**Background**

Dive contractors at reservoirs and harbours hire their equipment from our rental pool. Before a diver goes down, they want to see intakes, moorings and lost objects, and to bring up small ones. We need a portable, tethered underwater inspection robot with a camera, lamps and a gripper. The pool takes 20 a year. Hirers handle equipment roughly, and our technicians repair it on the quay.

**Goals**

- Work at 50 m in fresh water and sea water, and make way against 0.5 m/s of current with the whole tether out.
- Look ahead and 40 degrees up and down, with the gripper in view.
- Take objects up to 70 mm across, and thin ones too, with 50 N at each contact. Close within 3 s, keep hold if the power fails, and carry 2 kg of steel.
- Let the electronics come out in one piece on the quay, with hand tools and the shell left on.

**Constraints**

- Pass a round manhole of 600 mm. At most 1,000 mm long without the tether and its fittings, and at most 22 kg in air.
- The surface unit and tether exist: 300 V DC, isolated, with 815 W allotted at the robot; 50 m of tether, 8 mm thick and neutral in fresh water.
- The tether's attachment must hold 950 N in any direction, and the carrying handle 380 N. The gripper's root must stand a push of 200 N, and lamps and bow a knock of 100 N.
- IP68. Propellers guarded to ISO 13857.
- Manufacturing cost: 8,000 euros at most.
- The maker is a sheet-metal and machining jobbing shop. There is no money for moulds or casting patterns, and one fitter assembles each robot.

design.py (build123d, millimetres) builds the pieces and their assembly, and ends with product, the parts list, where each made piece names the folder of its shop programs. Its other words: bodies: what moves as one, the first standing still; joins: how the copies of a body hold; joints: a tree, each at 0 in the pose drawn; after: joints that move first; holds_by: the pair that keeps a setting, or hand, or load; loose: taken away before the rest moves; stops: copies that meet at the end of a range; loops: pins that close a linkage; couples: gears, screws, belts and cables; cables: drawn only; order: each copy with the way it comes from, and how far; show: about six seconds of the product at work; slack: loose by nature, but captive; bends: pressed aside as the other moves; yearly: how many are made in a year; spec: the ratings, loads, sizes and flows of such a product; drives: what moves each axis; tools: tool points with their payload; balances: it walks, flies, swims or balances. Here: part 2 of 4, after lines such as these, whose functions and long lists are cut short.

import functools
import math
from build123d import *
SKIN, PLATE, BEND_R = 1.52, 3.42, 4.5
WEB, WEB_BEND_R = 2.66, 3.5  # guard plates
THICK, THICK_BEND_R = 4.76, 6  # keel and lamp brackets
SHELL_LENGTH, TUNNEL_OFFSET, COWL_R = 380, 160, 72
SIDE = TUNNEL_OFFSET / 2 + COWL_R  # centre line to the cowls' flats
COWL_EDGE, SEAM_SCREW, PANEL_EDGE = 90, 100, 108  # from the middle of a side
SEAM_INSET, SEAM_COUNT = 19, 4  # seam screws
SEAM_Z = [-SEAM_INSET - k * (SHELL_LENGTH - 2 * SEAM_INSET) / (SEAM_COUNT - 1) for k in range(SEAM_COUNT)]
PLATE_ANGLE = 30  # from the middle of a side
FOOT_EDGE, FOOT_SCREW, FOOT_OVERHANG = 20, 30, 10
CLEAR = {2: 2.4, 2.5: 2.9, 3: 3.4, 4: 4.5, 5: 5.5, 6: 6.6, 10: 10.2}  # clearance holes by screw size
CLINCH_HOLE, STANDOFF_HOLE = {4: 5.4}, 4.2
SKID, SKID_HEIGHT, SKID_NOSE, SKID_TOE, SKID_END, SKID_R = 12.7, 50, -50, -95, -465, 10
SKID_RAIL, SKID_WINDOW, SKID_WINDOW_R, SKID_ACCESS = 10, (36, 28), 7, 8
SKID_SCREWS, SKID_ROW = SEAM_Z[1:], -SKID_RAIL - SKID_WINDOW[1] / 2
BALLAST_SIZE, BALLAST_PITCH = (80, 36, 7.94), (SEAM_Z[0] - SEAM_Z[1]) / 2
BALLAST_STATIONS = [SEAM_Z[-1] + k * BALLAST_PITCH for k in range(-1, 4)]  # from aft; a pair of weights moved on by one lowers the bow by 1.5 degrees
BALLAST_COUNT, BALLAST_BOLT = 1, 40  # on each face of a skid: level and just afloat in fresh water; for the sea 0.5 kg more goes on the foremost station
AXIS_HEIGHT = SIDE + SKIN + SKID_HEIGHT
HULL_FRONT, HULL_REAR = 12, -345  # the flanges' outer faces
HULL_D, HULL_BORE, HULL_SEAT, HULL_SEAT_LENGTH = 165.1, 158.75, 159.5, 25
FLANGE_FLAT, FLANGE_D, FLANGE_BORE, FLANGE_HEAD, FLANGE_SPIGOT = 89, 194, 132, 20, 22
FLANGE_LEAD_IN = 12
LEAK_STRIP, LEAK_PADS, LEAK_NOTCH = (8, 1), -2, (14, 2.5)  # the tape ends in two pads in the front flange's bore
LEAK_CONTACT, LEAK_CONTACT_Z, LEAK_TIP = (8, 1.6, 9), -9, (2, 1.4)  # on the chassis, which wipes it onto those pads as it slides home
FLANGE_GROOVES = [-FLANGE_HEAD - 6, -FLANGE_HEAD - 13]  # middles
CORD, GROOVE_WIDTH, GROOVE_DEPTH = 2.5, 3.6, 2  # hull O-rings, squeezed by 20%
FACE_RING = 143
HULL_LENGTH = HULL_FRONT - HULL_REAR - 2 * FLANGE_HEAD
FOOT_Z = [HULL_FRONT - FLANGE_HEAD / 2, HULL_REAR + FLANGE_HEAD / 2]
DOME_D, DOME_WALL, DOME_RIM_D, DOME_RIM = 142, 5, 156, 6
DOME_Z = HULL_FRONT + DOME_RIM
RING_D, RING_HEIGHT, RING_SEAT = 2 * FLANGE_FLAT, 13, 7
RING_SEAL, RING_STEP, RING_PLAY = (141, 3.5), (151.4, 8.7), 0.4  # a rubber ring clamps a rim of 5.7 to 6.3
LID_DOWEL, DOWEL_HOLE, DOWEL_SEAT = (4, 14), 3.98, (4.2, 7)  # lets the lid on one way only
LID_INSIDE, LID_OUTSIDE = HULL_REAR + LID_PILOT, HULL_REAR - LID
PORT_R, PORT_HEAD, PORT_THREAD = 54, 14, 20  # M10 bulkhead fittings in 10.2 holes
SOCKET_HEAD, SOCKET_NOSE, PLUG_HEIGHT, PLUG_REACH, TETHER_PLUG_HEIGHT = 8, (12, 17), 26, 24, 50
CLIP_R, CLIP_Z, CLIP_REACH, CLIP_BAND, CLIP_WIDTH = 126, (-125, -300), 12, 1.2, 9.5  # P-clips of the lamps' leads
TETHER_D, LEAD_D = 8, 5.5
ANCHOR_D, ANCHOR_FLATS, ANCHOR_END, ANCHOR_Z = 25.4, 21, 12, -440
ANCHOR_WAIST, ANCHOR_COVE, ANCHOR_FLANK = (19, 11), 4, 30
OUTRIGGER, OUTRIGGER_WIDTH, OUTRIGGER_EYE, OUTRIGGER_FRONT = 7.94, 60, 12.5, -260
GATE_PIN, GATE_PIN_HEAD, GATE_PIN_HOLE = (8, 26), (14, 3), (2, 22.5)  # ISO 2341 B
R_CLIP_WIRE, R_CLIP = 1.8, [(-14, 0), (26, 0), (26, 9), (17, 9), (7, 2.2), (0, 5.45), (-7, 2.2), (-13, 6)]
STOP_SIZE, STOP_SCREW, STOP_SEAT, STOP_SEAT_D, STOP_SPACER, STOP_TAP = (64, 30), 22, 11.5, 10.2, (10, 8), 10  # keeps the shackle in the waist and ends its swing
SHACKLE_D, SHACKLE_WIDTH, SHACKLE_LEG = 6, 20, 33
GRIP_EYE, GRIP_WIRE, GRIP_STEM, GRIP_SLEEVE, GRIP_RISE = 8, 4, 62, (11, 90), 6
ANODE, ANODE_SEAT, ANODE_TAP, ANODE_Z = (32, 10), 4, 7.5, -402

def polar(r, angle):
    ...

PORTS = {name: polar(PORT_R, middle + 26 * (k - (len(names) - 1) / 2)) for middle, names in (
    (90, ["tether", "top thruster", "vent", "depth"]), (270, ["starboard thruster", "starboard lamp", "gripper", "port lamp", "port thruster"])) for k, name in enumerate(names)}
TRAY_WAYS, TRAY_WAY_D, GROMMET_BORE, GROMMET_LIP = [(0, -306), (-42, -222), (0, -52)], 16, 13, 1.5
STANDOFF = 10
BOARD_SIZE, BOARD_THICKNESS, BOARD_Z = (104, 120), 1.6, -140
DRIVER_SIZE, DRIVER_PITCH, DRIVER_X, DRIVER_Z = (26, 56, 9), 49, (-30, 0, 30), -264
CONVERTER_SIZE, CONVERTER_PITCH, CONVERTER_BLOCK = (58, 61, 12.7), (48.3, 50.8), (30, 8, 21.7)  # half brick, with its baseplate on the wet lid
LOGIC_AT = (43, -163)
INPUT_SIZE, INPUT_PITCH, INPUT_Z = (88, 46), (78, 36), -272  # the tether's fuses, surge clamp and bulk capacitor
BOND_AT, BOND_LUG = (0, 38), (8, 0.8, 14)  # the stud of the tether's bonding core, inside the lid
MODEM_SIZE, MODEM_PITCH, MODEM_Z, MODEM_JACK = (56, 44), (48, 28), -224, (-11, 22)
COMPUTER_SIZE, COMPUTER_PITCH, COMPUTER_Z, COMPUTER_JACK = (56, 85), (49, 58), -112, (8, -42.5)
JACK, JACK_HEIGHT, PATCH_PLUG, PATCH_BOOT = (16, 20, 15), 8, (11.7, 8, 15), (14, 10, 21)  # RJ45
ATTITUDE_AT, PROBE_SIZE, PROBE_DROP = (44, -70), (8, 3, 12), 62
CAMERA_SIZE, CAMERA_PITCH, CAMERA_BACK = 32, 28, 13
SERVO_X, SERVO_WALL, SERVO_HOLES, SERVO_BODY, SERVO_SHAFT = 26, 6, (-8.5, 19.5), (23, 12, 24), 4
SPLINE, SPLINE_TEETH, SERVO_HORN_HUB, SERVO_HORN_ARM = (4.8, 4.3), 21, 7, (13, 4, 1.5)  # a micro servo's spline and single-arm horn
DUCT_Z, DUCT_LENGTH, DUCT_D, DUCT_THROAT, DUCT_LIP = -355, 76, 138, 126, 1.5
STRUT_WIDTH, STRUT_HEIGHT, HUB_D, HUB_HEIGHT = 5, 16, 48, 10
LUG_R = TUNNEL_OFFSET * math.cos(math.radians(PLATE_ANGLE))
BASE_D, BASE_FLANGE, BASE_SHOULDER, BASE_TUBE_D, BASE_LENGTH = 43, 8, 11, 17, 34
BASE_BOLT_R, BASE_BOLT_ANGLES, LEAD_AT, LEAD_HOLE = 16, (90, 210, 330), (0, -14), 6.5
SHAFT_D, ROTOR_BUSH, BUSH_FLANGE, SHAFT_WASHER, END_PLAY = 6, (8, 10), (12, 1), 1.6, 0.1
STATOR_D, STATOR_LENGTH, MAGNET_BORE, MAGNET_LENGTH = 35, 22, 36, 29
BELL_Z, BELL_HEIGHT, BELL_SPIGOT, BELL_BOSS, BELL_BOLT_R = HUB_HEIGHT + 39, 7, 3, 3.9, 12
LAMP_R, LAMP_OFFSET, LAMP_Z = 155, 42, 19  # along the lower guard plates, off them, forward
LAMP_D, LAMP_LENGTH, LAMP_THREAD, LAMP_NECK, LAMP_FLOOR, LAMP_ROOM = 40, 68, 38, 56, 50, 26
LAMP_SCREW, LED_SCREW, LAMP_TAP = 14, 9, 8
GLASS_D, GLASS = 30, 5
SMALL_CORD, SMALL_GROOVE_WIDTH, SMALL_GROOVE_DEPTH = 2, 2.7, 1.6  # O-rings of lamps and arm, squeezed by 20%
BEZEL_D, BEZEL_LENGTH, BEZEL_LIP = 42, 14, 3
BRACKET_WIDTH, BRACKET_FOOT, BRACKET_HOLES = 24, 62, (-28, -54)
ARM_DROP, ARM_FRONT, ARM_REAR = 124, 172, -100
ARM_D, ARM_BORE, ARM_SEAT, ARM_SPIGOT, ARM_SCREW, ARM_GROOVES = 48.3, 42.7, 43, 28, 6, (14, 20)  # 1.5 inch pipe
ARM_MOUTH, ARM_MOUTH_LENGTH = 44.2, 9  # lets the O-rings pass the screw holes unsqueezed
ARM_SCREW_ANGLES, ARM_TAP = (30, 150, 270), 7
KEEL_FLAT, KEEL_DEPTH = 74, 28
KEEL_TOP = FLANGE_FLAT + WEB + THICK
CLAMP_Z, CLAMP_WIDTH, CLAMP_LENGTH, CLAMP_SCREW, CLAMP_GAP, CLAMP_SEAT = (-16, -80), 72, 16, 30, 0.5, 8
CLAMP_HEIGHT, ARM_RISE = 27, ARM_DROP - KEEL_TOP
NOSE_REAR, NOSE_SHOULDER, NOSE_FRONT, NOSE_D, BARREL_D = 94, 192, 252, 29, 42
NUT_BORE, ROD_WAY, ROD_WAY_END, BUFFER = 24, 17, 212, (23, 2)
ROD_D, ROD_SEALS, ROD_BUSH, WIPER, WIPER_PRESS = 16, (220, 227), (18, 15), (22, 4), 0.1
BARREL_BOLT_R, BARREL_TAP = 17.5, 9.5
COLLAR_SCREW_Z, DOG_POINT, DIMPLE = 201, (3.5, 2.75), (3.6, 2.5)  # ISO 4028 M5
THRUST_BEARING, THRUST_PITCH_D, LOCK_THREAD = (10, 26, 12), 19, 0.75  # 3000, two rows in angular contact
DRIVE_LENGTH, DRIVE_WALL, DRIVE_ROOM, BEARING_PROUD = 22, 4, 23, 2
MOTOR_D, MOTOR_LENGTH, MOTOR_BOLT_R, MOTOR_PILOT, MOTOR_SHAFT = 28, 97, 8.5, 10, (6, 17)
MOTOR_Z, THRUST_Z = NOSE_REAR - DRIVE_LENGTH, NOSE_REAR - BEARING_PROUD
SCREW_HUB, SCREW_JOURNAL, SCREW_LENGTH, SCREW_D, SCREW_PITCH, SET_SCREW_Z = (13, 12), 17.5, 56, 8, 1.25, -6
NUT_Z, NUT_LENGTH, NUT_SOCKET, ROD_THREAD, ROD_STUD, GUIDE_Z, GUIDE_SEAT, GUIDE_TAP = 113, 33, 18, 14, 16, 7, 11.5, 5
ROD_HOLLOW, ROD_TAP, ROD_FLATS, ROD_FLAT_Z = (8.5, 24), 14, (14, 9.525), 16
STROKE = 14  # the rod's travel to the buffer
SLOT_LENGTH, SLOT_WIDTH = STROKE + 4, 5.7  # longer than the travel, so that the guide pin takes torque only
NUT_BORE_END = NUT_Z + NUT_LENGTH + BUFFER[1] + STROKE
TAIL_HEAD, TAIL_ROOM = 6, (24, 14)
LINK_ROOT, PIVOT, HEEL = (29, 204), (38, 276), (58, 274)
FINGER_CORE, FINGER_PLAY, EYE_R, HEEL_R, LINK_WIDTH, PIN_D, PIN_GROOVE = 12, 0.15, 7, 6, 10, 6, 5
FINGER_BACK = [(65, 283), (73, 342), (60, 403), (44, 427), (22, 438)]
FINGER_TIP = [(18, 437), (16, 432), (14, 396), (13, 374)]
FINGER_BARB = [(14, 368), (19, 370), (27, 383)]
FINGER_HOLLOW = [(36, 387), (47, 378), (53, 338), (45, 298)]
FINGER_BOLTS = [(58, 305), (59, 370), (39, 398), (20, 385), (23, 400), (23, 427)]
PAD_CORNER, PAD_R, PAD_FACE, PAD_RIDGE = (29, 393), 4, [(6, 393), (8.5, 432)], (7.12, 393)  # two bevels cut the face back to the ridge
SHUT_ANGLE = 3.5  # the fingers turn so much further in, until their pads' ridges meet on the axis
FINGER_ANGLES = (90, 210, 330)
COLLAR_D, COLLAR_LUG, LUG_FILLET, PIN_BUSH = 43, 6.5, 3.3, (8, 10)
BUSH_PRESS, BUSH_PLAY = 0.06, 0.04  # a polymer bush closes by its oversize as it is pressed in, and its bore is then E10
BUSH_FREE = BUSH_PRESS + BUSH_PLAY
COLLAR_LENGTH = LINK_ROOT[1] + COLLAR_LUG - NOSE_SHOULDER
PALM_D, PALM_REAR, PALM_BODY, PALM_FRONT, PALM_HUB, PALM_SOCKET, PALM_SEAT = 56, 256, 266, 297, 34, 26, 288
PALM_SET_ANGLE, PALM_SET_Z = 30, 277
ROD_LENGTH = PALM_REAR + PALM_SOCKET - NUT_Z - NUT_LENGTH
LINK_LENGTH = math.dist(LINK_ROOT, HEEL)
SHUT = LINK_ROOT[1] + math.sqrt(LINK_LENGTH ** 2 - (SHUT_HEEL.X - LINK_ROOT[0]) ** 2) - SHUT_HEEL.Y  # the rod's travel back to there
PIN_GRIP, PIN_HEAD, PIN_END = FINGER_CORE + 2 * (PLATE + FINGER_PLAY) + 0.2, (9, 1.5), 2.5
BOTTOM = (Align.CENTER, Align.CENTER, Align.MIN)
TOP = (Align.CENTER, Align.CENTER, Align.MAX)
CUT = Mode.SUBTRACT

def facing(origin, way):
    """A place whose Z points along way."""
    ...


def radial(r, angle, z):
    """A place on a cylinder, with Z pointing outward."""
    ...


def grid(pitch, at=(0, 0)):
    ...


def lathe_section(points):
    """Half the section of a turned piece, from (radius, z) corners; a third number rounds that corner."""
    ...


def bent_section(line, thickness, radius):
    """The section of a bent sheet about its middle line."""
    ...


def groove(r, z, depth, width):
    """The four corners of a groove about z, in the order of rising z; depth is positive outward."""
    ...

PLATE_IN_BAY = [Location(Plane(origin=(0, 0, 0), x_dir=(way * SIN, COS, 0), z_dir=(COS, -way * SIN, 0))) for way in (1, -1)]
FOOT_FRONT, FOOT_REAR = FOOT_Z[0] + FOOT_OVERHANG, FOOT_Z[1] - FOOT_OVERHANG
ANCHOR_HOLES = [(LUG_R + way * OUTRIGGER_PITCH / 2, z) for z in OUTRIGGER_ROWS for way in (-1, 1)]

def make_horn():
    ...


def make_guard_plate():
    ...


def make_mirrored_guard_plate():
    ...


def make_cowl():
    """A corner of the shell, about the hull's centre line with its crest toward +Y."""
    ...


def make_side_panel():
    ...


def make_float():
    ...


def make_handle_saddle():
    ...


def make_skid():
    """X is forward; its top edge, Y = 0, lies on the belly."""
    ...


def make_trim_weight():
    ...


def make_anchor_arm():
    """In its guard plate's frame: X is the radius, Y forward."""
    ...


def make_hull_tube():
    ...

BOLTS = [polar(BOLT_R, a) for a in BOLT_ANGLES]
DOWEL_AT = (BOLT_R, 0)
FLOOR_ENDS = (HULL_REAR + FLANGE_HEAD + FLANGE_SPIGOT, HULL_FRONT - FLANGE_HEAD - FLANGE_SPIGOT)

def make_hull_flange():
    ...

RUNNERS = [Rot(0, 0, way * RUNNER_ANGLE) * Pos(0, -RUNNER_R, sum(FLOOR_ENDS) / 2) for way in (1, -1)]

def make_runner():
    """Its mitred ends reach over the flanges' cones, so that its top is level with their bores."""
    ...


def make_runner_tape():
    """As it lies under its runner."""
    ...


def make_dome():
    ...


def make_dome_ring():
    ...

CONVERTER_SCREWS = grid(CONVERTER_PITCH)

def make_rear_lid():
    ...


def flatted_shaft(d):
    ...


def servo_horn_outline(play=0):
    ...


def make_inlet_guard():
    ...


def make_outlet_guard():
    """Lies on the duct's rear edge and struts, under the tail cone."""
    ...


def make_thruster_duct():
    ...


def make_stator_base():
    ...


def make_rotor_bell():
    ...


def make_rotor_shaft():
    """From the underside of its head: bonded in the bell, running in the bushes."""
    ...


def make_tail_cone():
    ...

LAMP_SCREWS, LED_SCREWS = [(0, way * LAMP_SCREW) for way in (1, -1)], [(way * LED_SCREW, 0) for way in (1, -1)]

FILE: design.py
def make_lamp_body():
    thread, seat, glass = LAMP_THREAD / 2, GLASS_D / 2 + 0.1, LAMP_LENGTH - GLASS
    with BuildPart() as piece:
        revolve(lathe_section([(5, 0), (LAMP_D / 2 - 1, 0), (LAMP_D / 2, 1), (LAMP_D / 2, LAMP_NECK), (thread - 0.8, LAMP_NECK), (thread - 0.8, LAMP_NECK + 2.5), (thread, LAMP_NECK + 2.5),
                               (thread, LAMP_LENGTH - 0.7), (thread - 0.7, LAMP_LENGTH), (seat + 0.2, LAMP_LENGTH), (seat, LAMP_LENGTH - 0.5),
                               *groove(seat, glass + GLASS / 2, SMALL_GROOVE_DEPTH - 0.1, SMALL_GROOVE_WIDTH)[::-1], (seat, glass), (LAMP_ROOM / 2, glass), (LAMP_ROOM / 2, LAMP_FLOOR),
                               (3, LAMP_FLOOR), (3, PORT_THREAD + 3), (5, PORT_THREAD + 3)]), Axis.Z)
        with Locations(*LAMP_SCREWS):
            Cylinder(1.5, LAMP_TAP, align=BOTTOM, mode=CUT)
        with Locations(*[(*p, LAMP_FLOOR) for p in LED_SCREWS]):
            Cylinder(1.25, LAMP_TAP, align=TOP, mode=CUT)
    return piece.part


def make_lamp_bezel():
    """From the face that holds the glass."""
    outer, thread, end = BEZEL_D / 2, LAMP_THREAD / 2, BEZEL_LIP - BEZEL_LENGTH
    with BuildPart() as piece:
        revolve(lathe_section([(thread, end), (outer - 0.4, end), (outer, end + 0.4), (outer, BEZEL_LIP - 1), (outer - 1, BEZEL_LIP), (LAMP_ROOM / 2 + 2, BEZEL_LIP), (LAMP_ROOM / 2, 1),
                               (LAMP_ROOM / 2, 0), (thread + 0.15, 0), (thread + 0.15, -2), (thread, -2)]), Axis.Z)
    return piece.part


BRACKET_REACH = LAMP_OFFSET - WEB / 2 - PLATE


def bracket_face():
    with BuildSketch() as sketch:
        Circle(LAMP_D / 2)
        Rectangle(BRACKET_REACH - THICK - THICK_BEND_R, BRACKET_WIDTH, align=(Align.MAX, Align.CENTER))
        Circle(8.5, mode=CUT)
        with Locations(*LAMP_SCREWS):
            Circle(CLEAR[3] / 2, mode=CUT)
    return sketch.sketch


def make_lamp_bracket():
    foot = THICK / 2 - BRACKET_REACH
    with BuildPart() as piece:
        extrude(bracket_face(), -THICK)
        extrude(Plane.XZ * bent_section([(-LAMP_D / 2, -THICK / 2), (foot, -THICK / 2), (foot, -BRACKET_FOOT)], THICK, THICK_BEND_R), BRACKET_WIDTH / 2, both=True)
        with Locations(*[facing((foot, 0, z), (1, 0, 0)) for z in BRACKET_HOLES]):
            Cylinder(CLEAR[4] / 2, 2 * THICK, mode=CUT)
    return piece.part


# ================================================================ Arm
KEEL_CLAMPS = [(way * CLAMP_SCREW, z) for z in CLAMP_Z for way in (1, -1)]
KEEL_FEET = [(way * FOOT_SCREW, z) for z in FOOT_Z for way in (1, -1)]


def make_keel():
    """A channel, whose back lies on the guard plates at Z = 0."""
    leg = KEEL_FLAT / 2 + THICK_BEND_R + THICK / 2
    section = bent_section([(-leg, KEEL_DEPTH), (-leg, THICK / 2), (leg, THICK / 2), (leg, KEEL_DEPTH)], THICK, THICK_BEND_R)
    with BuildPart() as piece:
        extrude(Plane.XZ.offset(-FOOT_REAR) * section, FOOT_FRONT - FOOT_REAR, dir=(0, 1, 0))
        with Locations(*KEEL_FEET):
            Hole(CLEAR[5] / 2)
        with Locations(*[facing((*p, 0), (0, 0, -1)) for p in KEEL_CLAMPS]):
            CounterSinkHole(CLEAR[4] / 2, 4.5, counter_sink_angle=90)
    return piece.part


def clamp_outline(height):
    with BuildSketch() as sketch:
        with Locations((0, CLAMP_GAP)):
            Rectangle(CLAMP_WIDTH, height - CLAMP_GAP, align=(Align.CENTER, Align.MIN))
        Circle(ARM_D / 2, mode=CUT)
    return sketch.sketch


def make_arm_saddle():
    """The half of a split clamp that stands on the keel, about the arm's axis; its holes are tapped from both ends."""
    with BuildPart() as piece:
        extrude(clamp_outline(ARM_RISE), CLAMP_LENGTH / 2, both=True)
        with Locations(*[facing((way * CLAMP_SCREW, ARM_RISE, 0), (0, 1, 0)) for way in (1, -1)]):
            Hole(2)
    return piece.part


def make_arm_clamp():
    with BuildPart() as piece:
        extrude(clamp_outline(CLAMP_HEIGHT), CLAMP_LENGTH / 2, both=True)
        with Locations(*[facing((way * CLAMP_SCREW, CLAMP_HEIGHT, 0), (0, 1, 0)) for way in (1, -1)]):
            CounterBoreHole(CLEAR[4] / 2, 4, CLAMP_HEIGHT - CLAMP_SEAT)
    return piece.part


ARM_SCREWS = [radial(ARM_D / 2, a, z) for z in (ARM_FRONT - ARM_SCREW, ARM_REAR + ARM_SCREW) for a in ARM_SCREW_ANGLES]


def make_arm_tube():
    mouth, seat, land = ARM_MOUTH / 2, ARM_SEAT / 2, ARM_SPIGOT + 2
    end = [(ARM_D / 2, 0), (mouth + 0.4, 0), (mouth, 1), (mouth, ARM_MOUTH_LENGTH), (seat, ARM_MOUTH_LENGTH + 2), (seat, land), (ARM_BORE / 2, land + 1)]
    with BuildPart() as piece:
        revolve(lathe_section([(r, ARM_FRONT - z) for r, z in end] + [(r, ARM_REAR + z) for r, z in end[::-1]]), Axis.Z)
        with Locations(*ARM_SCREWS):
            Cylinder(CLEAR[3] / 2, 10, mode=CUT)
    return piece.part


SPIGOT_R, STEP_R = ARM_SEAT / 2 - 0.025, ARM_MOUTH / 2 - 0.06  # the spigot H8/f7 in the arm tube
SPIGOT_STEP = [(STEP_R, 0), (STEP_R, ARM_MOUTH_LENGTH - 1), (SPIGOT_R, ARM_MOUTH_LENGTH - 0.4)]
BARREL_BOLTS = [polar(BARREL_BOLT_R, a) for a in ARM_SCREW_ANGLES]
COLLAR_SCREWS = [radial(NOSE_D / 2, a + 60, COLLAR_SCREW_Z) for a in FINGER_ANGLES]
MOTOR_BOLTS = [polar(MOTOR_BOLT_R, a) for a in range(45, 360, 90)]
SLOT_Z = NUT_Z + GUIDE_Z + round((STROKE + SHUT) / 2, 1)


def make_arm_nose():
    seat, way, bush = THRUST_Z + THRUST_BEARING[2], ROD_D / 2 + 0.1, NOSE_FRONT - WIPER[1]
    grooves = [p for g in ARM_GROOVES[::-1] for p in groove(SPIGOT_R, ARM_FRONT - g, 0.025 - SMALL_GROOVE_DEPTH, SMALL_GROOVE_WIDTH)]
    seals = [p for z in ROD_SEALS for p in groove(way, z, SMALL_GROOVE_DEPTH - 0.1, SMALL_GROOVE_WIDTH)]
    outside = [(BARREL_D / 2 - 0.5, NOSE_REAR), (BARREL_D / 2, NOSE_REAR + 0.5), (BARREL_D / 2, ARM_FRONT - ARM_SPIGOT), (SPIGOT_R, ARM_FRONT - ARM_SPIGOT + 1.5), *grooves,
               *[(r, ARM_FRONT - z) for r, z in SPIGOT_STEP[::-1]], (ARM_D / 2, ARM_FRONT), (ARM_D / 2, NOSE_SHOULDER - 10), (COLLAR_D / 2, NOSE_SHOULDER),
               (NOSE_D / 2 - 0.03, NOSE_SHOULDER), (NOSE_D / 2 - 0.03, NOSE_FRONT - 1), (NOSE_D / 2 - 1, NOSE_FRONT)]
    inside = [(THRUST_BEARING[1] / 2 + 0.3, NOSE_REAR), (THRUST_BEARING[1] / 2, NOSE_REAR + 0.3), (THRUST_BEARING[1] / 2, seat), (NUT_BORE / 2, seat), (NUT_BORE / 2, NUT_BORE_END),
              (ROD_WAY / 2, NUT_BORE_END), (ROD_WAY / 2, ROD_WAY_END), (way, ROD_WAY_END), *seals, (way, bush - ROD_BUSH[1]), (ROD_BUSH[0] / 2, bush - ROD_BUSH[1]), (ROD_BUSH[0] / 2, bush),
              (WIPER[0] / 2, bush), (WIPER[0] / 2, NOSE_FRONT - 0.3), (WIPER[0] / 2 + 0.3, NOSE_FRONT)]
    with BuildPart() as piece:
        revolve(lathe_section(outside + inside[::-1]), Axis.Z)
        with Locations(*BARREL_BOLTS):
            with Locations((0, 0, NOSE_REAR)):
                Cylinder(1.5, BARREL_TAP, align=BOTTOM, mode=CUT)
        with Locations(*COLLAR_SCREWS):
            Cylinder(DIMPLE[0] / 2, DIMPLE[1], align=TOP, mode=CUT)
        with Locations(*[radial(STEP_R, a, ARM_FRONT - ARM_SCREW) for a in ARM_SCREW_ANGLES]):
            Cylinder(1.5, ARM_TAP, align=TOP, mode=CUT)
        with BuildSketch(Plane.XZ):
            with Locations((0, SLOT_Z)):
                SlotCenterToCenter(SLOT_LENGTH, SLOT_WIDTH, rotation=90)
        extrude(amount=-BARREL_D, mode=CUT)
    return piece.part


def make_tail_cap():
    """From the face that meets the tube's end."""
    grooves = [p for g in ARM_GROOVES for p in groove(SPIGOT_R, g, 0.025 - SMALL_GROOVE_DEPTH, SMALL_GROOVE_WIDTH)]
    room, floor = TAIL_ROOM[0] / 2, ARM_SPIGOT - TAIL_ROOM[1]
    with BuildPart() as piece:
        revolve(lathe_section([(5, -TAIL_HEAD), (ARM_D / 2 - 1, -TAIL_HEAD), (ARM_D / 2, 1 - TAIL_HEAD), (ARM_D / 2, 0), *SPIGOT_STEP, *grooves, (SPIGOT_R, ARM_SPIGOT - 1.5),
                               (SPIGOT_R - 0.5, ARM_SPIGOT), (room, ARM_SPIGOT), (room, floor), (5, floor)]), Axis.Z)
        with Locations(*[radial(STEP_R, a, ARM_SCREW) for a in ARM_SCREW_ANGLES]):
            Cylinder(1.5, ARM_TAP, align=TOP, mode=CUT)
    return piece.part


def make_motor_mount():
    outer, seat, floor = BARREL_D / 2, THRUST_BEARING[1] / 2, DRIVE_LENGTH - BEARING_PROUD
    with BuildPart() as piece:
        revolve(lathe_section([(MOTOR_PILOT / 2, 0), (outer - 0.5, 0), (outer, 0.5), (outer, DRIVE_LENGTH), (seat + 0.3, DRIVE_LENGTH), (seat, DRIVE_LENGTH - 0.3), (seat, floor),
                               (DRIVE_ROOM / 2, floor), (DRIVE_ROOM / 2, DRIVE_WALL), (MOTOR_PILOT / 2, DRIVE_WALL)]), Axis.Z)
        with Locations(*BARREL_BOLTS, *MOTOR_BOLTS):
            Hole(CLEAR[3] / 2)
        with Locations(radial(outer, 90, floor + SET_SCREW_Z)):
            Cylinder(2, outer, align=TOP, mode=CUT)  # for the key of the set screw
    return piece.part


def make_lead_screw():
    """From the shoulder that bears on the thrust bearing."""
    (hub, length), journal, r = SCREW_HUB, THRUST_BEARING[0] / 2, SCREW_D / 2
    with BuildPart() as piece:
        revolve(lathe_section([(MOTOR_SHAFT[0] / 2, -length), (hub / 2 - 0.4, -length), (hub / 2, 0.4 - length), (hub / 2, 0), (journal, 0),
                               (journal, SCREW_JOURNAL - 0.4), (journal - 0.4, SCREW_JOURNAL), (r - 0.9, SCREW_JOURNAL), (r - 0.9, SCREW_JOURNAL + 2.5), (r, SCREW_JOURNAL + 2.5),
                               (r, SCREW_LENGTH - 0.8), (r - 0.8, SCREW_LENGTH), (0, SCREW_LENGTH), (0, -2), (MOTOR_SHAFT[0] / 2, -2)]), Axis.Z)
        with Locations(radial(hub / 2, 90, SET_SCREW_Z)):
            Cylinder(1.5, hub / 2, align=TOP, mode=CUT)
    return piece.part


def make_drive_nut():
    outer, socket = NUT_BORE / 2 - 0.04, NUT_LENGTH - NUT_SOCKET
    with BuildPart() as piece:
        revolve(lathe_section([(SCREW_D / 2, 0), (outer - 0.5, 0), (outer, 0.5), (outer, NUT_LENGTH - 0.5), (outer - 0.5, NUT_LENGTH), (ROD_THREAD / 2, NUT_LENGTH),
                               (ROD_THREAD / 2, socket + 1.5), (SCREW_D / 2, socket + 1.5)]), Axis.Z)
        with Locations(radial(GUIDE_SEAT, 90, GUIDE_Z)):
            Cylinder(3, 1, align=BOTTOM, mode=CUT)
            Cylinder(1.5, GUIDE_TAP, align=TOP, mode=CUT)
    return piece.part


def make_push_rod():
    """From the shoulder that bears on the drive nut."""
    r, thread, hollow = ROD_D / 2 - 0.02, ROD_THREAD / 2, ROD_HOLLOW[0] / 2
    tapped, floor = ROD_LENGTH - ROD_TAP - 2, ROD_HOLLOW[1] - ROD_STUD
    with BuildPart() as piece:
        revolve(lathe_section([(hollow, -ROD_STUD), (thread - 0.7, -ROD_STUD), (thread, 0.7 - ROD_STUD), (thread, -2), (thread - 0.75, -2), (thread - 0.75, 0), (r, 0),
                               (r, ROD_LENGTH - 2), (r - 0.7, ROD_LENGTH), (3, ROD_LENGTH), (3, tapped), (0, tapped), (0, floor), (hollow, floor)]), Axis.Z)
        with Locations((0, 0, ROD_FLAT_Z)):  # for a spanner, far behind the seals
            with GridLocations(0, ROD_FLATS[0] + ROD_D, 1, 2):
                Box(ROD_D, ROD_D, ROD_FLATS[1], mode=CUT)
    return piece.part


# ================================================================ Grab
def lug_outline(d, reach, width):
    """A disc with a lug for each finger."""
    with BuildSketch() as sketch:
        Circle(d / 2)
        with PolarLocations(0, 3, FINGER_ANGLES[0]):
            Rectangle(reach + 1, width, align=(Align.MIN, Align.CENTER))
        fillet([v for v in sketch.vertices() if abs(math.hypot(v.X, v.Y) - d / 2) < 0.01 and abs(v.Y) > 0.01], LUG_FILLET)
    return sketch.sketch


def pin_places(point, across=0):
    return [Rot(0, 0, a) * facing((point[0], across, point[1]), (0, 1, 0)) for a in FINGER_ANGLES]


def make_link_collar():
    reach, front = LINK_ROOT[0] + COLLAR_LUG, NOSE_SHOULDER + COLLAR_LENGTH
    rear = LINK_ROOT[1] - COLLAR_LUG
    with BuildPart() as piece:
        revolve(lathe_section([(NOSE_D / 2 + 0.5, NOSE_SHOULDER), (COLLAR_D / 2, NOSE_SHOULDER), (COLLAR_D / 2, rear), (reach, rear, 5), (reach, front, 5), (NOSE_D / 2, front), (NOSE_D / 2, NOSE_SHOULDER + 0.5)]), Axis.Z)
        extrude(lug_outline(COLLAR_D + 0.2, reach, FINGER_CORE), front, mode=Mode.INTERSECT)
        with Locations(*[place * Pos(0, 0, -1) for place in COLLAR_SCREWS]):
            Cylinder(2.5, COLLAR_D / 2, align=BOTTOM, mode=CUT)
        with Locations(*pin_places(LINK_ROOT)):
            Cylinder(PIN_BUSH[0] / 2, FINGER_CORE + 1, mode=CUT)
    return piece.part


def make_palm():
    reach, rear, front, socket = PIVOT[0] + EYE_R, PIVOT[1] - EYE_R, PIVOT[1] + EYE_R, PALM_REAR + PALM_SOCKET
    with BuildPart() as piece:
        revolve(lathe_section([(ROD_D / 2 + 0.5, PALM_REAR), (PALM_HUB / 2, PALM_REAR), (PALM_HUB / 2, PALM_BODY), (PALM_D / 2, PALM_BODY), (PALM_D / 2, rear), (reach, rear, 6), (reach, front, 6),
                               (PALM_D / 2, front), (PALM_D / 2, PALM_FRONT, 3), (6.5, PALM_FRONT), (6.5, PALM_SEAT), (CLEAR[6] / 2, PALM_SEAT), (CLEAR[6] / 2, socket), (ROD_D / 2, socket),
                               (ROD_D / 2, PALM_REAR + 0.5)]), Axis.Z)
        extrude(lug_outline(PALM_D + 0.2, reach, FINGER_CORE - 2 * FINGER_PLAY), PALM_FRONT, mode=Mode.INTERSECT)
        with Locations(*pin_places(PIVOT)):
            Cylinder(PIN_BUSH[0] / 2, FINGER_CORE + 1, mode=CUT)
        with Locations(radial(0, PALM_SET_ANGLE, PALM_SET_Z)):
            Cylinder(2.5, PALM_D, align=BOTTOM, mode=CUT)
    return piece.part


def finger_outline(eye, eye_r, start, end, *notch):
    """The hooked finger, closed at its root round an eye, from angle start to angle end."""
    on_eye = [(eye[0] + x, eye[1] + y) for x, y in (polar(eye_r, a) for a in (start, (start + end) / 2, end))]
    with BuildSketch() as sketch:
        with BuildLine():
            ThreePointArc(*FINGER_BACK[:3])
            ThreePointArc(*FINGER_BACK[2:])
            ThreePointArc(FINGER_BACK[-1], *FINGER_TIP[:2])
            Polyline(*FINGER_TIP[1:])
            ThreePointArc(FINGER_TIP[-1], *FINGER_BARB[:2])
            Line(*FINGER_BARB[1:])
            ThreePointArc(FINGER_BARB[-1], *FINGER_HOLLOW[:2])
            ThreePointArc(*FINGER_HOLLOW[1:])
            Line(FINGER_HOLLOW[-1], on_eye[0])
            ThreePointArc(*on_eye)
            Polyline(on_eye[-1], *notch, FINGER_BACK[0])
        make_face()
        with Locations(*FINGER_BOLTS):
            Circle(CLEAR[3] / 2, mode=CUT)
        with Locations(eye):
            Circle(PIN_D / 2, mode=CUT)
    return sketch.sketch


def pad_room():
    with BuildSketch() as sketch:
        with Locations(PAD_CORNER):
            RectangleRounded(2 * PAD_CORNER[0], 2 * PAD_CORNER[0], PAD_R, align=(Align.MAX, Align.MIN))
    return sketch.sketch


def make_finger_core():
    with BuildPart() as piece:
        extrude(finger_outline(HEEL, HEEL_R, 205, 350), FINGER_CORE, dir=(0, 0, 1))
        extrude(pad_room(), FINGER_CORE, mode=CUT)
    return piece.part


def make_finger_pad():
    with BuildPart() as piece:
        with BuildSketch():
            with BuildLine():
                ThreePointArc(*FINGER_BACK[2:])
                RadiusArc(FINGER_BACK[-1], PAD_FACE[1], -3 * PAD_R)
                Polyline(*PAD_FACE[::-1], (FINGER_BACK[2][0], PAD_CORNER[1]), FINGER_BACK[2])
            make_face()
            add(pad_room(), mode=Mode.INTERSECT)
            with Locations(*FINGER_BOLTS):
                Circle(CLEAR[3] / 2, mode=CUT)
        extrude(amount=FINGER_CORE)
        bevels = [Vector(-math.cos(math.radians(30)), 0, way / 2).rotate(Axis.Z, -SHUT_ANGLE) for way in (1, -1)]
        with Locations(*[facing((*PAD_RIDGE, FINGER_CORE / 2), way) for way in bevels]):  # a ridge of 120 degrees, so that three pads fill the circle
            Cylinder(2 * PAD_CORNER[0], FINGER_CORE, align=BOTTOM, mode=CUT)
    return piece.part


def make_finger_cheek():
    with BuildPart() as piece:
        extrude(finger_outline(PIVOT, EYE_R, 145, 315, (HEEL[0] - 6, HEEL[1] + 7)), PLATE, dir=(0, 0, 1))
    return piece.part


def make_finger_link():
    with BuildPart() as piece:
        with BuildSketch():
            with Locations((LINK_LENGTH / 2, 0)):
                SlotCenterToCenter(LINK_LENGTH, LINK_WIDTH)
            with Locations((0, 0), (LINK_LENGTH, 0)):
                Circle(PIN_D / 2, mode=CUT)
        extrude(amount=PLATE)
    return piece.part


def make_finger_pin():
    r, end = PIN_D / 2 - 0.025, -PIN_GRIP - PIN_END
    with BuildPart() as piece:
        revolve(lathe_section([(0, end), (r - 0.4, end), (r, end + 0.4), *groove(r, -PIN_GRIP - 0.375, PIN_GROOVE / 2 - r, 0.75), (r, 0), (PIN_HEAD[0] / 2, 0), (PIN_HEAD[0] / 2, PIN_HEAD[1] - 0.4),
                               (PIN_HEAD[0] / 2 - 0.4, PIN_HEAD[1]), (0, PIN_HEAD[1])]), Axis.Z)
    return piece.part


# ================================================================ Bought parts
KEY = {2: 1.5, 2.5: 2, 3: 2.5, 4: 3, 5: 4, 6: 5}


def sleeve(bore, outside, length):
    with BuildPart() as piece:
        Cylinder(outside / 2, length, align=BOTTOM)
        Hole(bore / 2)
    return piece.part


@functools.cache
def cap_screw(d, length):
    head = {2: 3.8, 2.5: 4.5, 3: 5.5, 4: 7, 5: 8.5, 6: 10}[d] / 2
    with BuildPart() as piece:
        revolve(lathe_section([(0, -length), (0.38 * d, -length), (d / 2, 0.12 * d - length), (d / 2, 0), (head, 0), (head, 0.9 * d), (head - 0.1 * d, d), (0, d)]), Axis.Z)
        with BuildSketch(Plane.XY.offset(d)):
            RegularPolygon(KEY[d] / 2, 6, major_radius=False)
        extrude(amount=-0.55 * d, mode=CUT)
    return piece.part


@functools.cache
def button_screw(d, length):
    head, height, key = 0.95 * d, 0.55 * d, {3: 2, 4: 2.5, 5: 3}[d]
    with BuildPart() as piece:
        with BuildSketch(Plane.XZ):
            with BuildLine():
                Polyline((0.39 * d, height), (0, height), (0, -length), (0.38 * d, -length), (d / 2, 0.12 * d - length), (d / 2, 0), (head, 0), (head, 0.15 * height))
                RadiusArc((head, 0.15 * height), (0.39 * d, height), -1.1 * d)
            make_face()
        revolve(axis=Axis.Z)
        with BuildSketch(Plane.XY.offset(height)):
            RegularPolygon(key / 2, 6, major_radius=False)
        extrude(amount=-0.6 * height, mode=CUT)
    return piece.part


def make_weight_stud():
    with BuildPart() as piece:
        revolve(lathe_section([(0, -BALLAST_BOLT), (1.9, -BALLAST_BOLT), (2.5, 0.6 - BALLAST_BOLT), (2.5, 0), (0, 0)]), Axis.Z)
        with BuildSketch():
            RegularPolygon(4, 6, major_radius=False)
        extrude(amount=3.5)
    return piece.part


def make_countersunk_screw():
    with BuildPart() as piece:
        revolve(lathe_section([(0, -14), (1.6, -14), (2, -13.6), (2, -2.48), (4.48, 0), (0, 0)]), Axis.Z)
        with BuildSketch():
            RegularPolygon(1.25, 6, major_radius=False)
        extrude(amount=-1.8, mode=CUT)
    return piece.part


def make_tapping_screw():
    with BuildPart() as piece:
        revolve(lathe_section([(0, -6.5), (0.2, -6.5), (1.1, -4.74), (1.1, 0), (2.1, 0), (2.1, 1), (1.4, 1.83), (0, 1.83)]), Axis.Z)
    return piece.part


@functools.cache
def set_screw(d, length, dog=(0, 0)):
    with BuildPart() as piece:
        Cylinder(d / 2, length - dog[1], align=TOP)
        if dog[1]:
            Cylinder(dog[0] / 2, length, align=TOP)
        with BuildSketch():
            RegularPolygon(d / 4, 6, major_radius=False)
        extrude(amount=-d / 2, mode=CUT)
    return piece.part


@functools.cache
def nut(d, flats, height, collar=0):
    with BuildPart() as piece:
        with BuildSketch():
            RegularPolygon(flats / 2, 6, major_radius=False)
        extrude(amount=height)
        Cylinder(0.46 * flats, height + collar, align=BOTTOM)
        Hole(d / 2)
    return piece.part


@functools.cache
def e_clip(groove_d, outside, thickness):
    with BuildPart() as piece:
        with BuildSketch():
            Circle(outside / 2)
            Circle(groove_d / 2, mode=CUT)
            Rectangle(outside, 0.84 * groove_d, align=(Align.MIN, Align.CENTER), mode=CUT)
        extrude(amount=thickness)
    return piece.part


@functools.cache
def o_ring(bore, cord):
    with BuildPart() as piece:
        Torus((bore + cord) / 2, cord / 2)
    return piece.part


@functools.cache
def dowel(d, length):
    with BuildPart() as piece:
        Cylinder(d / 2, length, align=BOTTOM)
        chamfer(piece.edges().filter_by(GeomType.CIRCLE), 0.4)
    return piece.part


def make_clinch_nut(d, outside):
    with BuildPart() as piece:
        Cylinder(outside / 2, 2, align=BOTTOM)
        Cylinder(CLINCH_HOLE[d] / 2, 0.9, align=TOP)
        Hole(d / 2)
    return piece.part


def make_rotor_bush():
    """From the underside of its flange."""
    with BuildPart() as piece:
        Cylinder(BUSH_FLANGE[0] / 2, BUSH_FLANGE[1], align=BOTTOM)
        Cylinder((ROTOR_BUSH[0] + BUSH_PRESS) / 2, ROTOR_BUSH[1] - BUSH_FLANGE[1], align=TOP)
        Hole((SHAFT_D + BUSH_FREE) / 2)
    return piece.part


def make_leak_strip():
    """A sensing tape, as it lies on the tube's floor and up the front flange's cone into its bore."""
    (width, thickness), foot = LEAK_STRIP, FLOOR_ENDS[1]
    under = [(HULL_BORE / 2, FLOOR_ENDS[0] + 5), (HULL_BORE / 2, foot - 5), (FLANGE_BORE / 2 + FLANGE_LEAD_IN, foot), (FLANGE_BORE / 2, foot + FLANGE_LEAD_IN), (FLANGE_BORE / 2, LEAK_PADS)]
    with BuildPart() as piece:
        revolve(lathe_section(under + [(r - thickness, z) for r, z in under[::-1]]), Axis.Z)
        Box(width, HULL_BORE, 4 * HULL_LENGTH, align=(Align.CENTER, Align.MAX, Align.CENTER), mode=Mode.INTERSECT)
    return piece.part


def make_leak_contact():
    """From the face that is glued on; its two sprung tips are drawn as the tape presses them in."""
    x, r = LEAK_TIP
    with BuildPart() as piece:
        Box(*LEAK_CONTACT, align=(Align.CENTER, Align.MAX, Align.CENTER))
        with Locations(*[(way * x, PROBE_DROP - math.sqrt((FLANGE_BORE / 2 - LEAK_STRIP[1] - r) ** 2 - x ** 2)) for way in (1, -1)]):
            Sphere(r)
    return piece.part


def make_anode():
    d, height = ANODE
    with BuildPart() as piece:
        revolve(lathe_section([(CLEAR[4] / 2, 0), (d / 2, 0), (d / 2, height, 4), (4, height), (4, ANODE_SEAT), (CLEAR[4] / 2, ANODE_SEAT)]), Axis.Z)
    return piece.part


def make_bond_lug():
    d, thickness, reach = BOND_LUG
    with BuildPart() as piece:
        Cylinder(d / 2, thickness, align=BOTTOM)
        Box(reach, d / 2, thickness, align=(Align.MIN, Align.CENTER, Align.MIN))
        with Locations((reach, 0)):
            Box(reach / 2, d / 2, d / 2, align=(Align.MAX, Align.CENTER, Align.MIN))
        Hole(2.15)
    return piece.part


def make_gate_pin():
    """From the underside of its head."""
    (d, length), (head, height) = GATE_PIN, GATE_PIN_HEAD
    with BuildPart() as piece:
        revolve(lathe_section([(0, -length), (d / 2 - 1, -length), (d / 2, 1.7 - length), (d / 2, 0), (head / 2, 0), (head / 2, height - 1), (head / 2 - 1, height), (0, height)]), Axis.Z)
        with Locations(facing((0, 0, -GATE_PIN_HOLE[1]), (1, 0, 0))):
            Hole(GATE_PIN_HOLE[0] / 2)
    return piece.part


def make_gate_clip():
    """About the pin: its straight leg lies in the cross hole, the other snaps round the shank."""
    with BuildPart() as piece:
        with BuildLine() as path:
            FilletPolyline(*R_CLIP, radius=4)
        with BuildSketch(Plane.YZ.offset(R_CLIP[0][0])):
            Circle(R_CLIP_WIRE / 2)
        sweep(path=path.line)
    return piece.part


def make_grommet():
    bore, hole, rim = GROMMET_BORE / 2, TRAY_WAY_D / 2, TRAY_WAY_D / 2 + 2
    with BuildPart() as piece:
        revolve(lathe_section([(bore, -PLATE - GROMMET_LIP, 1), (rim, -PLATE - GROMMET_LIP, 1), *groove(rim, -PLATE / 2, hole - rim, PLATE), (rim, GROMMET_LIP, 1), (bore, GROMMET_LIP, 1)]), Axis.Z)
    return piece.part


def make_insert(d, length):
    with BuildPart() as piece:
        Cylinder(d / 2 + 0.5, length, align=TOP)
        Hole(d / 2)
    return piece.part


def make_lead_clip():
    outer = LEAD_D / 2 + CLIP_BAND
    with BuildPart() as piece:
        with BuildSketch(Plane.XZ):
            with Locations((-5, 0)):
                Rectangle(CLIP_REACH + 5, 2 * CLIP_BAND, align=(Align.MIN, Align.MIN))
            with Locations((CLIP_REACH, outer)):
                Circle(outer)
                Circle(LEAD_D / 2, mode=CUT)
        extrude(amount=CLIP_WIDTH / 2, both=True)
        Hole(CLEAR[4] / 2)
    return piece.part


def make_port_fitting(bore=0, height=PORT_HEAD):
    """An M10 bulkhead fitting with a groove for its O-ring under the head: vent plug, depth sensor, or a penetrator whose seal closes on a cable."""
    with BuildPart() as piece:
        revolve(lathe_section([(0, -PORT_THREAD), (5, -PORT_THREAD), (5, 0), (5.5, 0), (5.5, 1.15), (7.5, 1.15), (7.5, 0), (8, 0), (8, height - 1), (7, height), (0, height)]), Axis.Z)
        with Locations((0, 0, 4)):
            with GridLocations(18, 0, 2, 1):
                Box(4, 16, height, align=BOTTOM, mode=CUT)
        if bore:
            Hole(bore / 2)
    return piece.part


def make_socket():
    with BuildPart() as piece:
        add(make_port_fitting(height=SOCKET_HEAD))
        with Locations((0, 0, SOCKET_HEAD)):
            Cylinder(SOCKET_NOSE[0] / 2, SOCKET_NOSE[1] - SOCKET_HEAD, align=BOTTOM)
    return piece.part


def make_plug():
    (d, top), mouth = SOCKET_NOSE, SOCKET_HEAD + 0.5
    with BuildPart() as piece:
        revolve(lathe_section([(d / 2, mouth), (8.5, mouth), (8.5, top + 2), (6.5, top + 3), (6.5, PLUG_HEIGHT + 7, 2), (0, PLUG_HEIGHT + 7), (0, top), (d / 2, top)]), Axis.Z)
        with Locations(facing((0, 0, PLUG_HEIGHT), (1, 0, 0))):
            Cone(4.8, 3.6, PLUG_REACH, align=BOTTOM)
    return piece.part


def make_tether_plug():
    (d, top), mouth = SOCKET_NOSE, SOCKET_HEAD + 0.5
    with BuildPart() as piece:
        revolve(lathe_section([(d / 2, mouth), (8.5, mouth), (8.5, top + 2), (7, top + 3), (7, PLUG_HEIGHT + 7), (TETHER_D / 2 + 1, TETHER_PLUG_HEIGHT), (0, TETHER_PLUG_HEIGHT), (0, top), (d / 2, top)]), Axis.Z)
    return piece.part

def make_shackle():
    """From the middle of its bow."""
    r = (SHACKLE_WIDTH + SHACKLE_D) / 2
    with BuildPart() as piece:
        with BuildLine(Plane.YZ) as path:
            Line((r, -SHACKLE_LEG), (r, 0))
            ThreePointArc((r, 0), (0, r), (-r, 0))
            Line((-r, 0), (-r, -SHACKLE_LEG))
        with BuildSketch(Plane.XY.offset(-SHACKLE_LEG)):
            with Locations((0, r)):
                Circle(SHACKLE_D / 2)
        sweep(path=path.line)
        with Locations(*[facing((0, way * r, -SHACKLE_LEG), (0, 1, 0)) for way in (1, -1)]):
            Cylinder(SHACKLE_D + 0.5, SHACKLE_D + 0.4)
            Cylinder(SHACKLE_D / 2, 2 * SHACKLE_D, mode=CUT)
    return piece.part


def make_shackle_pin():
    with BuildPart() as piece:
        Cylinder(SHACKLE_D / 2, SHACKLE_WIDTH + 2 * SHACKLE_D + 1, align=TOP)
        Cylinder(5, 2, align=BOTTOM)
        Box(9, 3, 11, align=BOTTOM)
        with Locations(facing((0, 0, 7), (0, 1, 0))):
            Hole(1.5)
    return piece.part


def make_cable_grip():
    """From the middle of its eye."""
    with BuildPart() as piece:
        Torus(GRIP_EYE, GRIP_WIRE / 2, rotation=(90, 0, 0))
        with Locations((0, 0, -GRIP_EYE)):
            Cylinder(GRIP_WIRE / 2 - 0.2, GRIP_STEM, align=TOP)
        with Locations((0, GRIP_RISE, -GRIP_STEM)):
            Cylinder(GRIP_SLEEVE[0] / 2, GRIP_SLEEVE[1], align=TOP)
            Cylinder(TETHER_D / 2, GRIP_SLEEVE[1], align=TOP, mode=CUT)
    return piece.part


def make_led_module():
    with BuildPart() as piece:
        Cylinder(12, 1.6, align=BOTTOM)
        with GridLocations(0, 13, 1, 2):
            Cone(3, 5.4, 11, align=BOTTOM)
        Hole(1.1)
        with Locations(*LED_SCREWS):
            Hole(CLEAR[2.5] / 2)
    return piece.part


def make_lamp_glass():
    with BuildPart() as piece:
        Cylinder(GLASS_D / 2, GLASS, align=BOTTOM)
        chamfer(piece.edges().filter_by(GeomType.CIRCLE), 0.4)
    return piece.part


def make_gearmotor():
    with BuildPart() as piece:
        Cylinder(MOTOR_D / 2, MOTOR_LENGTH, align=TOP)
        Cylinder(MOTOR_PILOT / 2 - 0.02, 2, align=BOTTOM)
        with Locations((0, 0, 2)):
            Hole(MOTOR_SHAFT[0] / 2 + 0.02, 12)
        with Locations(*MOTOR_BOLTS):
            Hole(1.5, 6)
    return piece.part


def make_gearmotor_shaft():
    with BuildPart() as piece:
        extrude(Pos(0, 0, 5) * Rot(0, 0, 90) * flatted_shaft(MOTOR_SHAFT[0] - 0.02), MOTOR_SHAFT[1] - 5)
        with Locations((0, 0, 5)):
            Cylinder(MOTOR_SHAFT[0] / 2 - 0.01, 14.95, align=TOP)
    return piece.part


def make_servo():
    middle = sum(SERVO_HOLES) / 2
    with BuildPart() as piece:
        with Locations((middle, 0)):
            Box(*SERVO_BODY, align=TOP)
        with Locations((middle, 0, -SERVO_WALL)):
            Box(SERVO_BODY[0] + 10, SERVO_BODY[1], 2, align=TOP)
        with Locations(*[(x, 0) for x in SERVO_HOLES]):
            Hole(1.15)
        Hole(2.53, 6)
    return piece.part


def spline(play=0):
    with BuildSketch() as sketch:
        Polygon(*[polar(SPLINE[k % 2] / 2 + play, 180 * k / SPLINE_TEETH) for k in range(2 * SPLINE_TEETH)], align=None)
    return sketch.sketch


def make_servo_shaft():
    with BuildPart() as piece:
        extrude(spline(), SERVO_SHAFT)
        Cylinder(2.5, 5.95, align=TOP)
        with Locations((0, 0, SERVO_SHAFT)):
            Hole(1, 6)
    return piece.part


def make_servo_horn():
    """From the face that bears on the shaft's end."""
    with BuildPart() as piece:
        extrude(Pos(0, 0, 1) * servo_horn_outline(), -SERVO_HORN_ARM[2])
        Cylinder(SERVO_HORN_HUB / 2, SERVO_SHAFT - 0.5, align=TOP)
        extrude(spline(0.02), -SERVO_SHAFT, mode=CUT)
        Hole(CLEAR[2] / 2)
    return piece.part


def make_camera():
    with BuildPart() as piece:
        Box(CAMERA_SIZE, CAMERA_SIZE, BOARD_THICKNESS, align=BOTTOM)
        Box(17, 17, 9, align=BOTTOM)
        Cylinder(7, 24, align=BOTTOM)
        with Locations((0, 0, 22)):
            Cylinder(10, 7, align=BOTTOM)
        with Locations((0, 0, 40)):
            Sphere(13, mode=CUT)
        Box(10, 5, 4, align=TOP)
        with Locations(*grid((CAMERA_PITCH, CAMERA_PITCH))):
            Hole(1.15)
    return piece.part


def make_power_module():
    width, length, height = DRIVER_SIZE
    with BuildPart() as piece:
        Box(width, length, 3, align=BOTTOM)
        Box(width, DRIVER_PITCH - 8, height, align=BOTTOM)
        with GridLocations(0, DRIVER_PITCH, 1, 2):
            Hole(CLEAR[3] / 2)
    return piece.part


def make_converter():
    with BuildPart() as piece:
        Box(*CONVERTER_SIZE, align=BOTTOM)
        with GridLocations(0, CONVERTER_PITCH[1], 1, 2):
            Box(*CONVERTER_BLOCK, align=BOTTOM)
        with Locations(*CONVERTER_SCREWS):
            Hole(CLEAR[3] / 2)
    return piece.part


def jack_mouth(point):
    """An RJ45 jack at a board's front or rear edge, with Z pointing out of it and Y up."""
    way = math.copysign(1, point[1])
    return Location(Plane(origin=(*point, JACK_HEIGHT), x_dir=(-way, 0, 0), z_dir=(0, way, 0)))


def make_module(size, pitch, jack, blocks):
    """A bought board with its holes, chips and sockets: blocks are (x, y, width, length, height)."""
    width, height, depth = PATCH_PLUG
    with BuildPart() as piece:
        Box(*size, BOARD_THICKNESS, align=BOTTOM)
        for x, y, *block in [*blocks, (jack[0], jack[1] - math.copysign(JACK[1] / 2, jack[1]), *JACK)]:
            with Locations((x, y)):
                Box(*block, align=BOTTOM)
        with Locations(*grid(pitch)):
            Hole(CLEAR[2.5] / 2)
        with Locations(jack_mouth(jack)):
            Box(width + 0.1, height + 0.1, depth, align=TOP, mode=CUT)
            with Locations((0, height / 2, -2)):
                Box(6.4, 2, 6, align=TOP, mode=CUT)
    return piece.part


def make_patch_plug():
    """From the jack's mouth; the barb is the end of its latch."""
    with BuildPart() as piece:
        Box(*PATCH_PLUG, align=TOP)
        Box(*PATCH_BOOT, align=BOTTOM)
        with BuildSketch(Plane.YZ):
            with Locations((PATCH_PLUG[1] / 2, -2.05)):
                Polygon((0, 0), (0, -5), (0.6, 0), align=None)
        extrude(amount=3, both=True)
    return piece.part


def make_block(*size):
    with BuildPart() as piece:
        Box(*size, align=BOTTOM)
    return piece.part


# ================================================================ Places
HULL = Pos(0, 0, AXIS_HEIGHT) * Rot(90, 0, 0)
FLIP = Rot(0, 180, 0)
CORNERS = [HULL * Rot(0, 0, a) for a in (0, 120, 240)]  # top, starboard, port
BAYS = [HULL * Rot(0, 0, a) for a in (180, 60, 300)]  # bottom, starboard, port
THRUSTERS = [corner * Pos(0, TUNNEL_OFFSET, DUCT_Z) for corner in CORNERS]
FLANGES = [HULL * Pos(0, 0, HULL_FRONT), HULL * Pos(0, 0, HULL_REAR) * FLIP]
OUTWARD = Location(Plane(origin=(0, 0, 0), x_dir=(-1, 0, 0), z_dir=(0, 1, 0)))  # a flat piece, lengthwise, facing +Y
ON_DECK, UNDER_DECK = HULL * OUTWARD, HULL * Pos(0, -PLATE) * Rot(90, 0, 0)
BOARD = UNDER_DECK * Pos(0, BOARD_Z, STANDOFF - PLATE)
INPUT, MODEM, COMPUTER = (ON_DECK * Pos(0, z, STANDOFF - PLATE) for z in (INPUT_Z, MODEM_Z, COMPUTER_Z))
ON_LID = HULL * Pos(0, 0, LID_INSIDE)
LOGIC = ON_DECK * Pos(-LOGIC_AT[0], LOGIC_AT[1])
JACKS = [MODEM * jack_mouth(MODEM_JACK), COMPUTER * jack_mouth(COMPUTER_JACK)]
PROBE = HULL * Pos(0, -PROBE_DROP - PROBE_SIZE[1] / 2, HULL_FRONT - PROBE_SIZE[2])
CONTACT, BOND = HULL * Pos(0, -PROBE_DROP, LEAK_CONTACT_Z), ON_LID * Pos(*BOND_AT)
WEBS = [(bay * side, way) for bay in BAYS for side, way in zip(PLATE_IN_BAY, (1, -1))]  # each guard plate, and the side on which its tunnel lies
LEVEL_WEBS = (3, 4)


def on_web(k, point, height=0):
    """A place on a guard plate, with Z pointing into the tunnel."""
    plate, way = WEBS[k]
    return plate * facing((*point, way * (WEB / 2 + height)), (0, 0, way))


SKIDS = [HULL * Location(Plane(origin=(way * SEAM_SCREW, -SIDE - SKIN, 0), x_dir=(0, 0, 1), z_dir=(-1, 0, 0))) for way in (-1, 1)]  # starboard, port
STACKS = [skid * Pos(BALLAST_STATIONS[0], SKID_ROW) * turn for skid, turn in zip(SKIDS, (Location(), FLIP))]  # Z points outboard
STACK_FACE = SKID / 2 + BALLAST_COUNT * BALLAST_SIZE[2]
SKID_SEATS = [skid * facing((z, -SKID_RAIL, 0), (0, -1, 0)) for skid in SKIDS for z in SKID_SCREWS]
ANCHOR = HULL * Pos(0, -(WEB + OUTRIGGER) / 2, ANCHOR_Z)
GATE_PINS = [ANCHOR * Location(Plane(origin=(way * LUG_R, ANCHOR_FLATS / 2, 0), x_dir=clip, z_dir=(0, 1, 0))) for way, clip in ((-1, (-1, 0, 0)), (1, (0, 0, 1)))]  # starboard, which is pulled; port, the hinge
STOP_POSTS = [ANCHOR * Pos(way * STOP_SCREW, 0, STOP_SEAT) for way in (-1, 1)]
ANODES = [HULL * Pos(0, 0, LID_OUTSIDE) * FLIP, *[on_web(k, (LUG_R, ANODE_Z)) * FLIP for k in LEVEL_WEBS]]
SHACKLE = ANCHOR * Pos(0, 0, (ANCHOR_WAIST[0] - SHACKLE_WIDTH) / 2 + 0.02)
GRIP = SHACKLE * Pos(0, 0, (SHACKLE_D + GRIP_WIRE) / 2 - SHACKLE_LEG - GRIP_EYE + 0.02)
ON_KEEL = BAYS[0] * Pos(0, KEEL_TOP) * OUTWARD
LAMPS = [BAYS[0] * Pos(0, 0, LAMP_Z) * Rot(0, 0, -way * PLATE_ANGLE) * Pos(way * LAMP_OFFSET, LAMP_R) * Rot(0, 0, 90 - way * 90) for way in (1, -1)]  # starboard, port
ARM = HULL * Pos(0, -ARM_DROP)
FINGERS = [ARM * Rot(0, 0, a) * Rot(90, 0, 0) for a in FINGER_ANGLES]  # X outward, Y forward
LINK_ANGLE = math.degrees(math.atan2(HEEL[1] - LINK_ROOT[1], HEEL[0] - LINK_ROOT[0]))
CHEEK_FACE = FINGER_CORE / 2 + PLATE
SERVO = HULL * Location(Plane(origin=(SERVO_X, 0, DOME_Z), x_dir=(0, -1, 0), z_dir=(-1, 0, 0)))
CAMERA = HULL * Pos(0, 0, DOME_Z - CAMERA_BACK)
LID_PORTS = {name: HULL * Pos(*p, LID_OUTSIDE) * FLIP for name, p in PORTS.items()}
GLANDS = [lamp * FLIP for lamp in LAMPS] + [ARM * Pos(0, 0, ARM_REAR - TAIL_HEAD) * FLIP]
CLIPS = [BAYS[0] * Rot(0, 0, -way * PLATE_ANGLE) * Location(Plane(origin=(way * WEB / 2, CLIP_R, z), x_dir=(0, -1, 0), z_dir=(way, 0, 0))) for way in (1, -1) for z in CLIP_Z]
CLIP_EYE = (CLIP_REACH, 0, LEAD_D / 2 + CLIP_BAND)
# Where each outside lead runs along the hull; its plug points there.
RUNS = {**{f"{side} thruster": polar(TUNNEL_OFFSET + LEAD_AT[1], a) for side, a in (("top", 90), ("starboard", 210), ("port", 330))},
        **{f"{side} lamp": tuple((HULL.inverse() * clip * Pos(*CLIP_EYE)).position)[:2] for side, clip in zip(("starboard", "port"), CLIPS[::2])}, "gripper": (0, -ARM_DROP)}
PLUGS = {name: HULL * Location(Plane(origin=(*PORTS[name], LID_OUTSIDE), x_dir=Vector(*run) - Vector(*PORTS[name]), z_dir=(0, 0, -1))) for name, run in RUNS.items()}
SEAMS = [bay * facing((way * SEAM_SCREW, SIDE, z), (0, 1, 0)) for bay in BAYS for way in (1, -1) for z in SEAM_Z]
PANEL_SEAMS = [seam for k, seam in enumerate(SEAMS) if k >= 2 * SEAM_COUNT or SEAM_Z[k % SEAM_COUNT] not in SKID_SCREWS]
BUSH_SEATS = [Pos(0, 0, HUB_HEIGHT) * FLIP, Pos(0, 0, HUB_HEIGHT + BASE_LENGTH)]
BELL_TOP = BELL_Z + BELL_HEIGHT

if __name__ == "__main__":
    guard_plate, mirrored_plate, cowl, panel, float_block = make_guard_plate(), make_mirrored_guard_plate(), make_cowl(), make_side_panel(), make_float()
    saddle, flange, clinch_nut, insert = make_handle_saddle(), make_hull_flange(), make_clinch_nut(4, 7.9), make_insert(4, 8)
    anchor_arm, gate_pin, gate_clip, stop_spacer, anode = make_anchor_arm(), make_gate_pin(), make_gate_clip(), sleeve(5.3, *STOP_SPACER), make_anode()
    horn, skid, runner, runner_tape, pad, patch_plug, weight_stud = make_horn(), make_skid(), make_runner(), make_runner_tape(), make_finger_pad(), make_patch_plug(), make_weight_stud()
    duct, base, rotor_bush, bell, shaft, cone = make_thruster_duct(), make_stator_base(), make_rotor_bush(), make_rotor_bell(), make_rotor_shaft(), make_tail_cone()
    stator, magnets = sleeve(BASE_TUBE_D, STATOR_D, STATOR_LENGTH), sleeve(MAGNET_BORE, BASE_D, MAGNET_LENGTH)
    small_washer, washer = sleeve(4.3, 9, 0.8), sleeve(6.4, 12, SHAFT_WASHER)
    lamp_body, bezel, bracket, led, glass = make_lamp_body(), make_lamp_bezel(), make_lamp_bracket(), make_led_module(), make_lamp_glass()
    clamp, weight, penetrator, driver, tapping_screw = make_arm_clamp(), make_trim_weight(), make_port_fitting(LEAD_D), make_power_module(), make_tapping_screw()
    core, cheek, link, pin, pin_bush = make_finger_core(), make_finger_cheek(), make_finger_link(), make_finger_pin(), sleeve(PIN_D + BUSH_FREE, PIN_BUSH[0] + BUSH_PRESS, PIN_BUSH[1])
    arm_saddle, countersunk_screw, grommet, outlet_guard = make_arm_saddle(), make_countersunk_screw(), make_grommet(), make_outlet_guard()
    socket, plug, lead_clip, inlet_guard, small_insert = make_socket(), make_plug(), make_lead_clip(), make_inlet_guard(), make_insert(3, 6)
    standoff, small_standoff = sleeve(3, STANDOFF_HOLE, STANDOFF), sleeve(2.5, STANDOFF_HOLE, STANDOFF)
    assembly = Compound(children=[
        HULL * Pos(0, 0, HULL_REAR + FLANGE_HEAD) * make_hull_tube(),  # Hull tube-1
        *[place * flange for place in FLANGES],  # Hull flange
        *[place * Pos(0, 0, z) * o_ring(HULL_SEAT - 2 * GROOVE_DEPTH, CORD) for place in FLANGES for z in FLANGE_GROOVES],  # Hull O-ring
        *[place * Pos(0, 0, -GROOVE_DEPTH / 2) * o_ring(FACE_RING, CORD) for place in FLANGES],  # Face O-ring
        *[HULL * place * runner for place in RUNNERS],  # Runner
        *[HULL * place * runner_tape for place in RUNNERS],  # Runner tape
        HULL * make_leak_strip(),  # Leak strip-1
        HULL * Pos(0, 0, DOME_Z) * make_dome(),  # Dome-1
        FLANGES[0] * Pos(0, 0, (DOME_RIM + RING_STEP[1]) / 2) * o_ring(*RING_SEAL),  # Clamp O-ring-1
        FLANGES[0] * make_dome_ring(),  # Dome ring-1
        *[FLANGES[0] * Pos(*p, RING_SEAT) * cap_screw(4, 16) for p in BOLTS],  # Dome screw
        HULL * Pos(0, 0, HULL_REAR) * make_rear_lid(),  # Rear lid-1
        HULL * Pos(*DOWEL_AT, LID_OUTSIDE) * dowel(*LID_DOWEL),  # Lid dowel-1
        *[HULL * Pos(*p, LID_OUTSIDE) * FLIP * cap_screw(4, 18) for p in BOLTS],  # Lid screw
        *[WEBS[k][0] * Pos(0, 0, WEBS[k][1] * (WEB + OUTRIGGER) / 2 - OUTRIGGER / 2) * anchor_arm for k in LEVEL_WEBS],  # Anchor arm
        *[on_web(k, p, -WEB) * FLIP * button_screw(5, 10) for k in LEVEL_WEBS for p in ANCHOR_HOLES],  # Anchor screw
        *[place * anode for place in ANODES],  # Anode
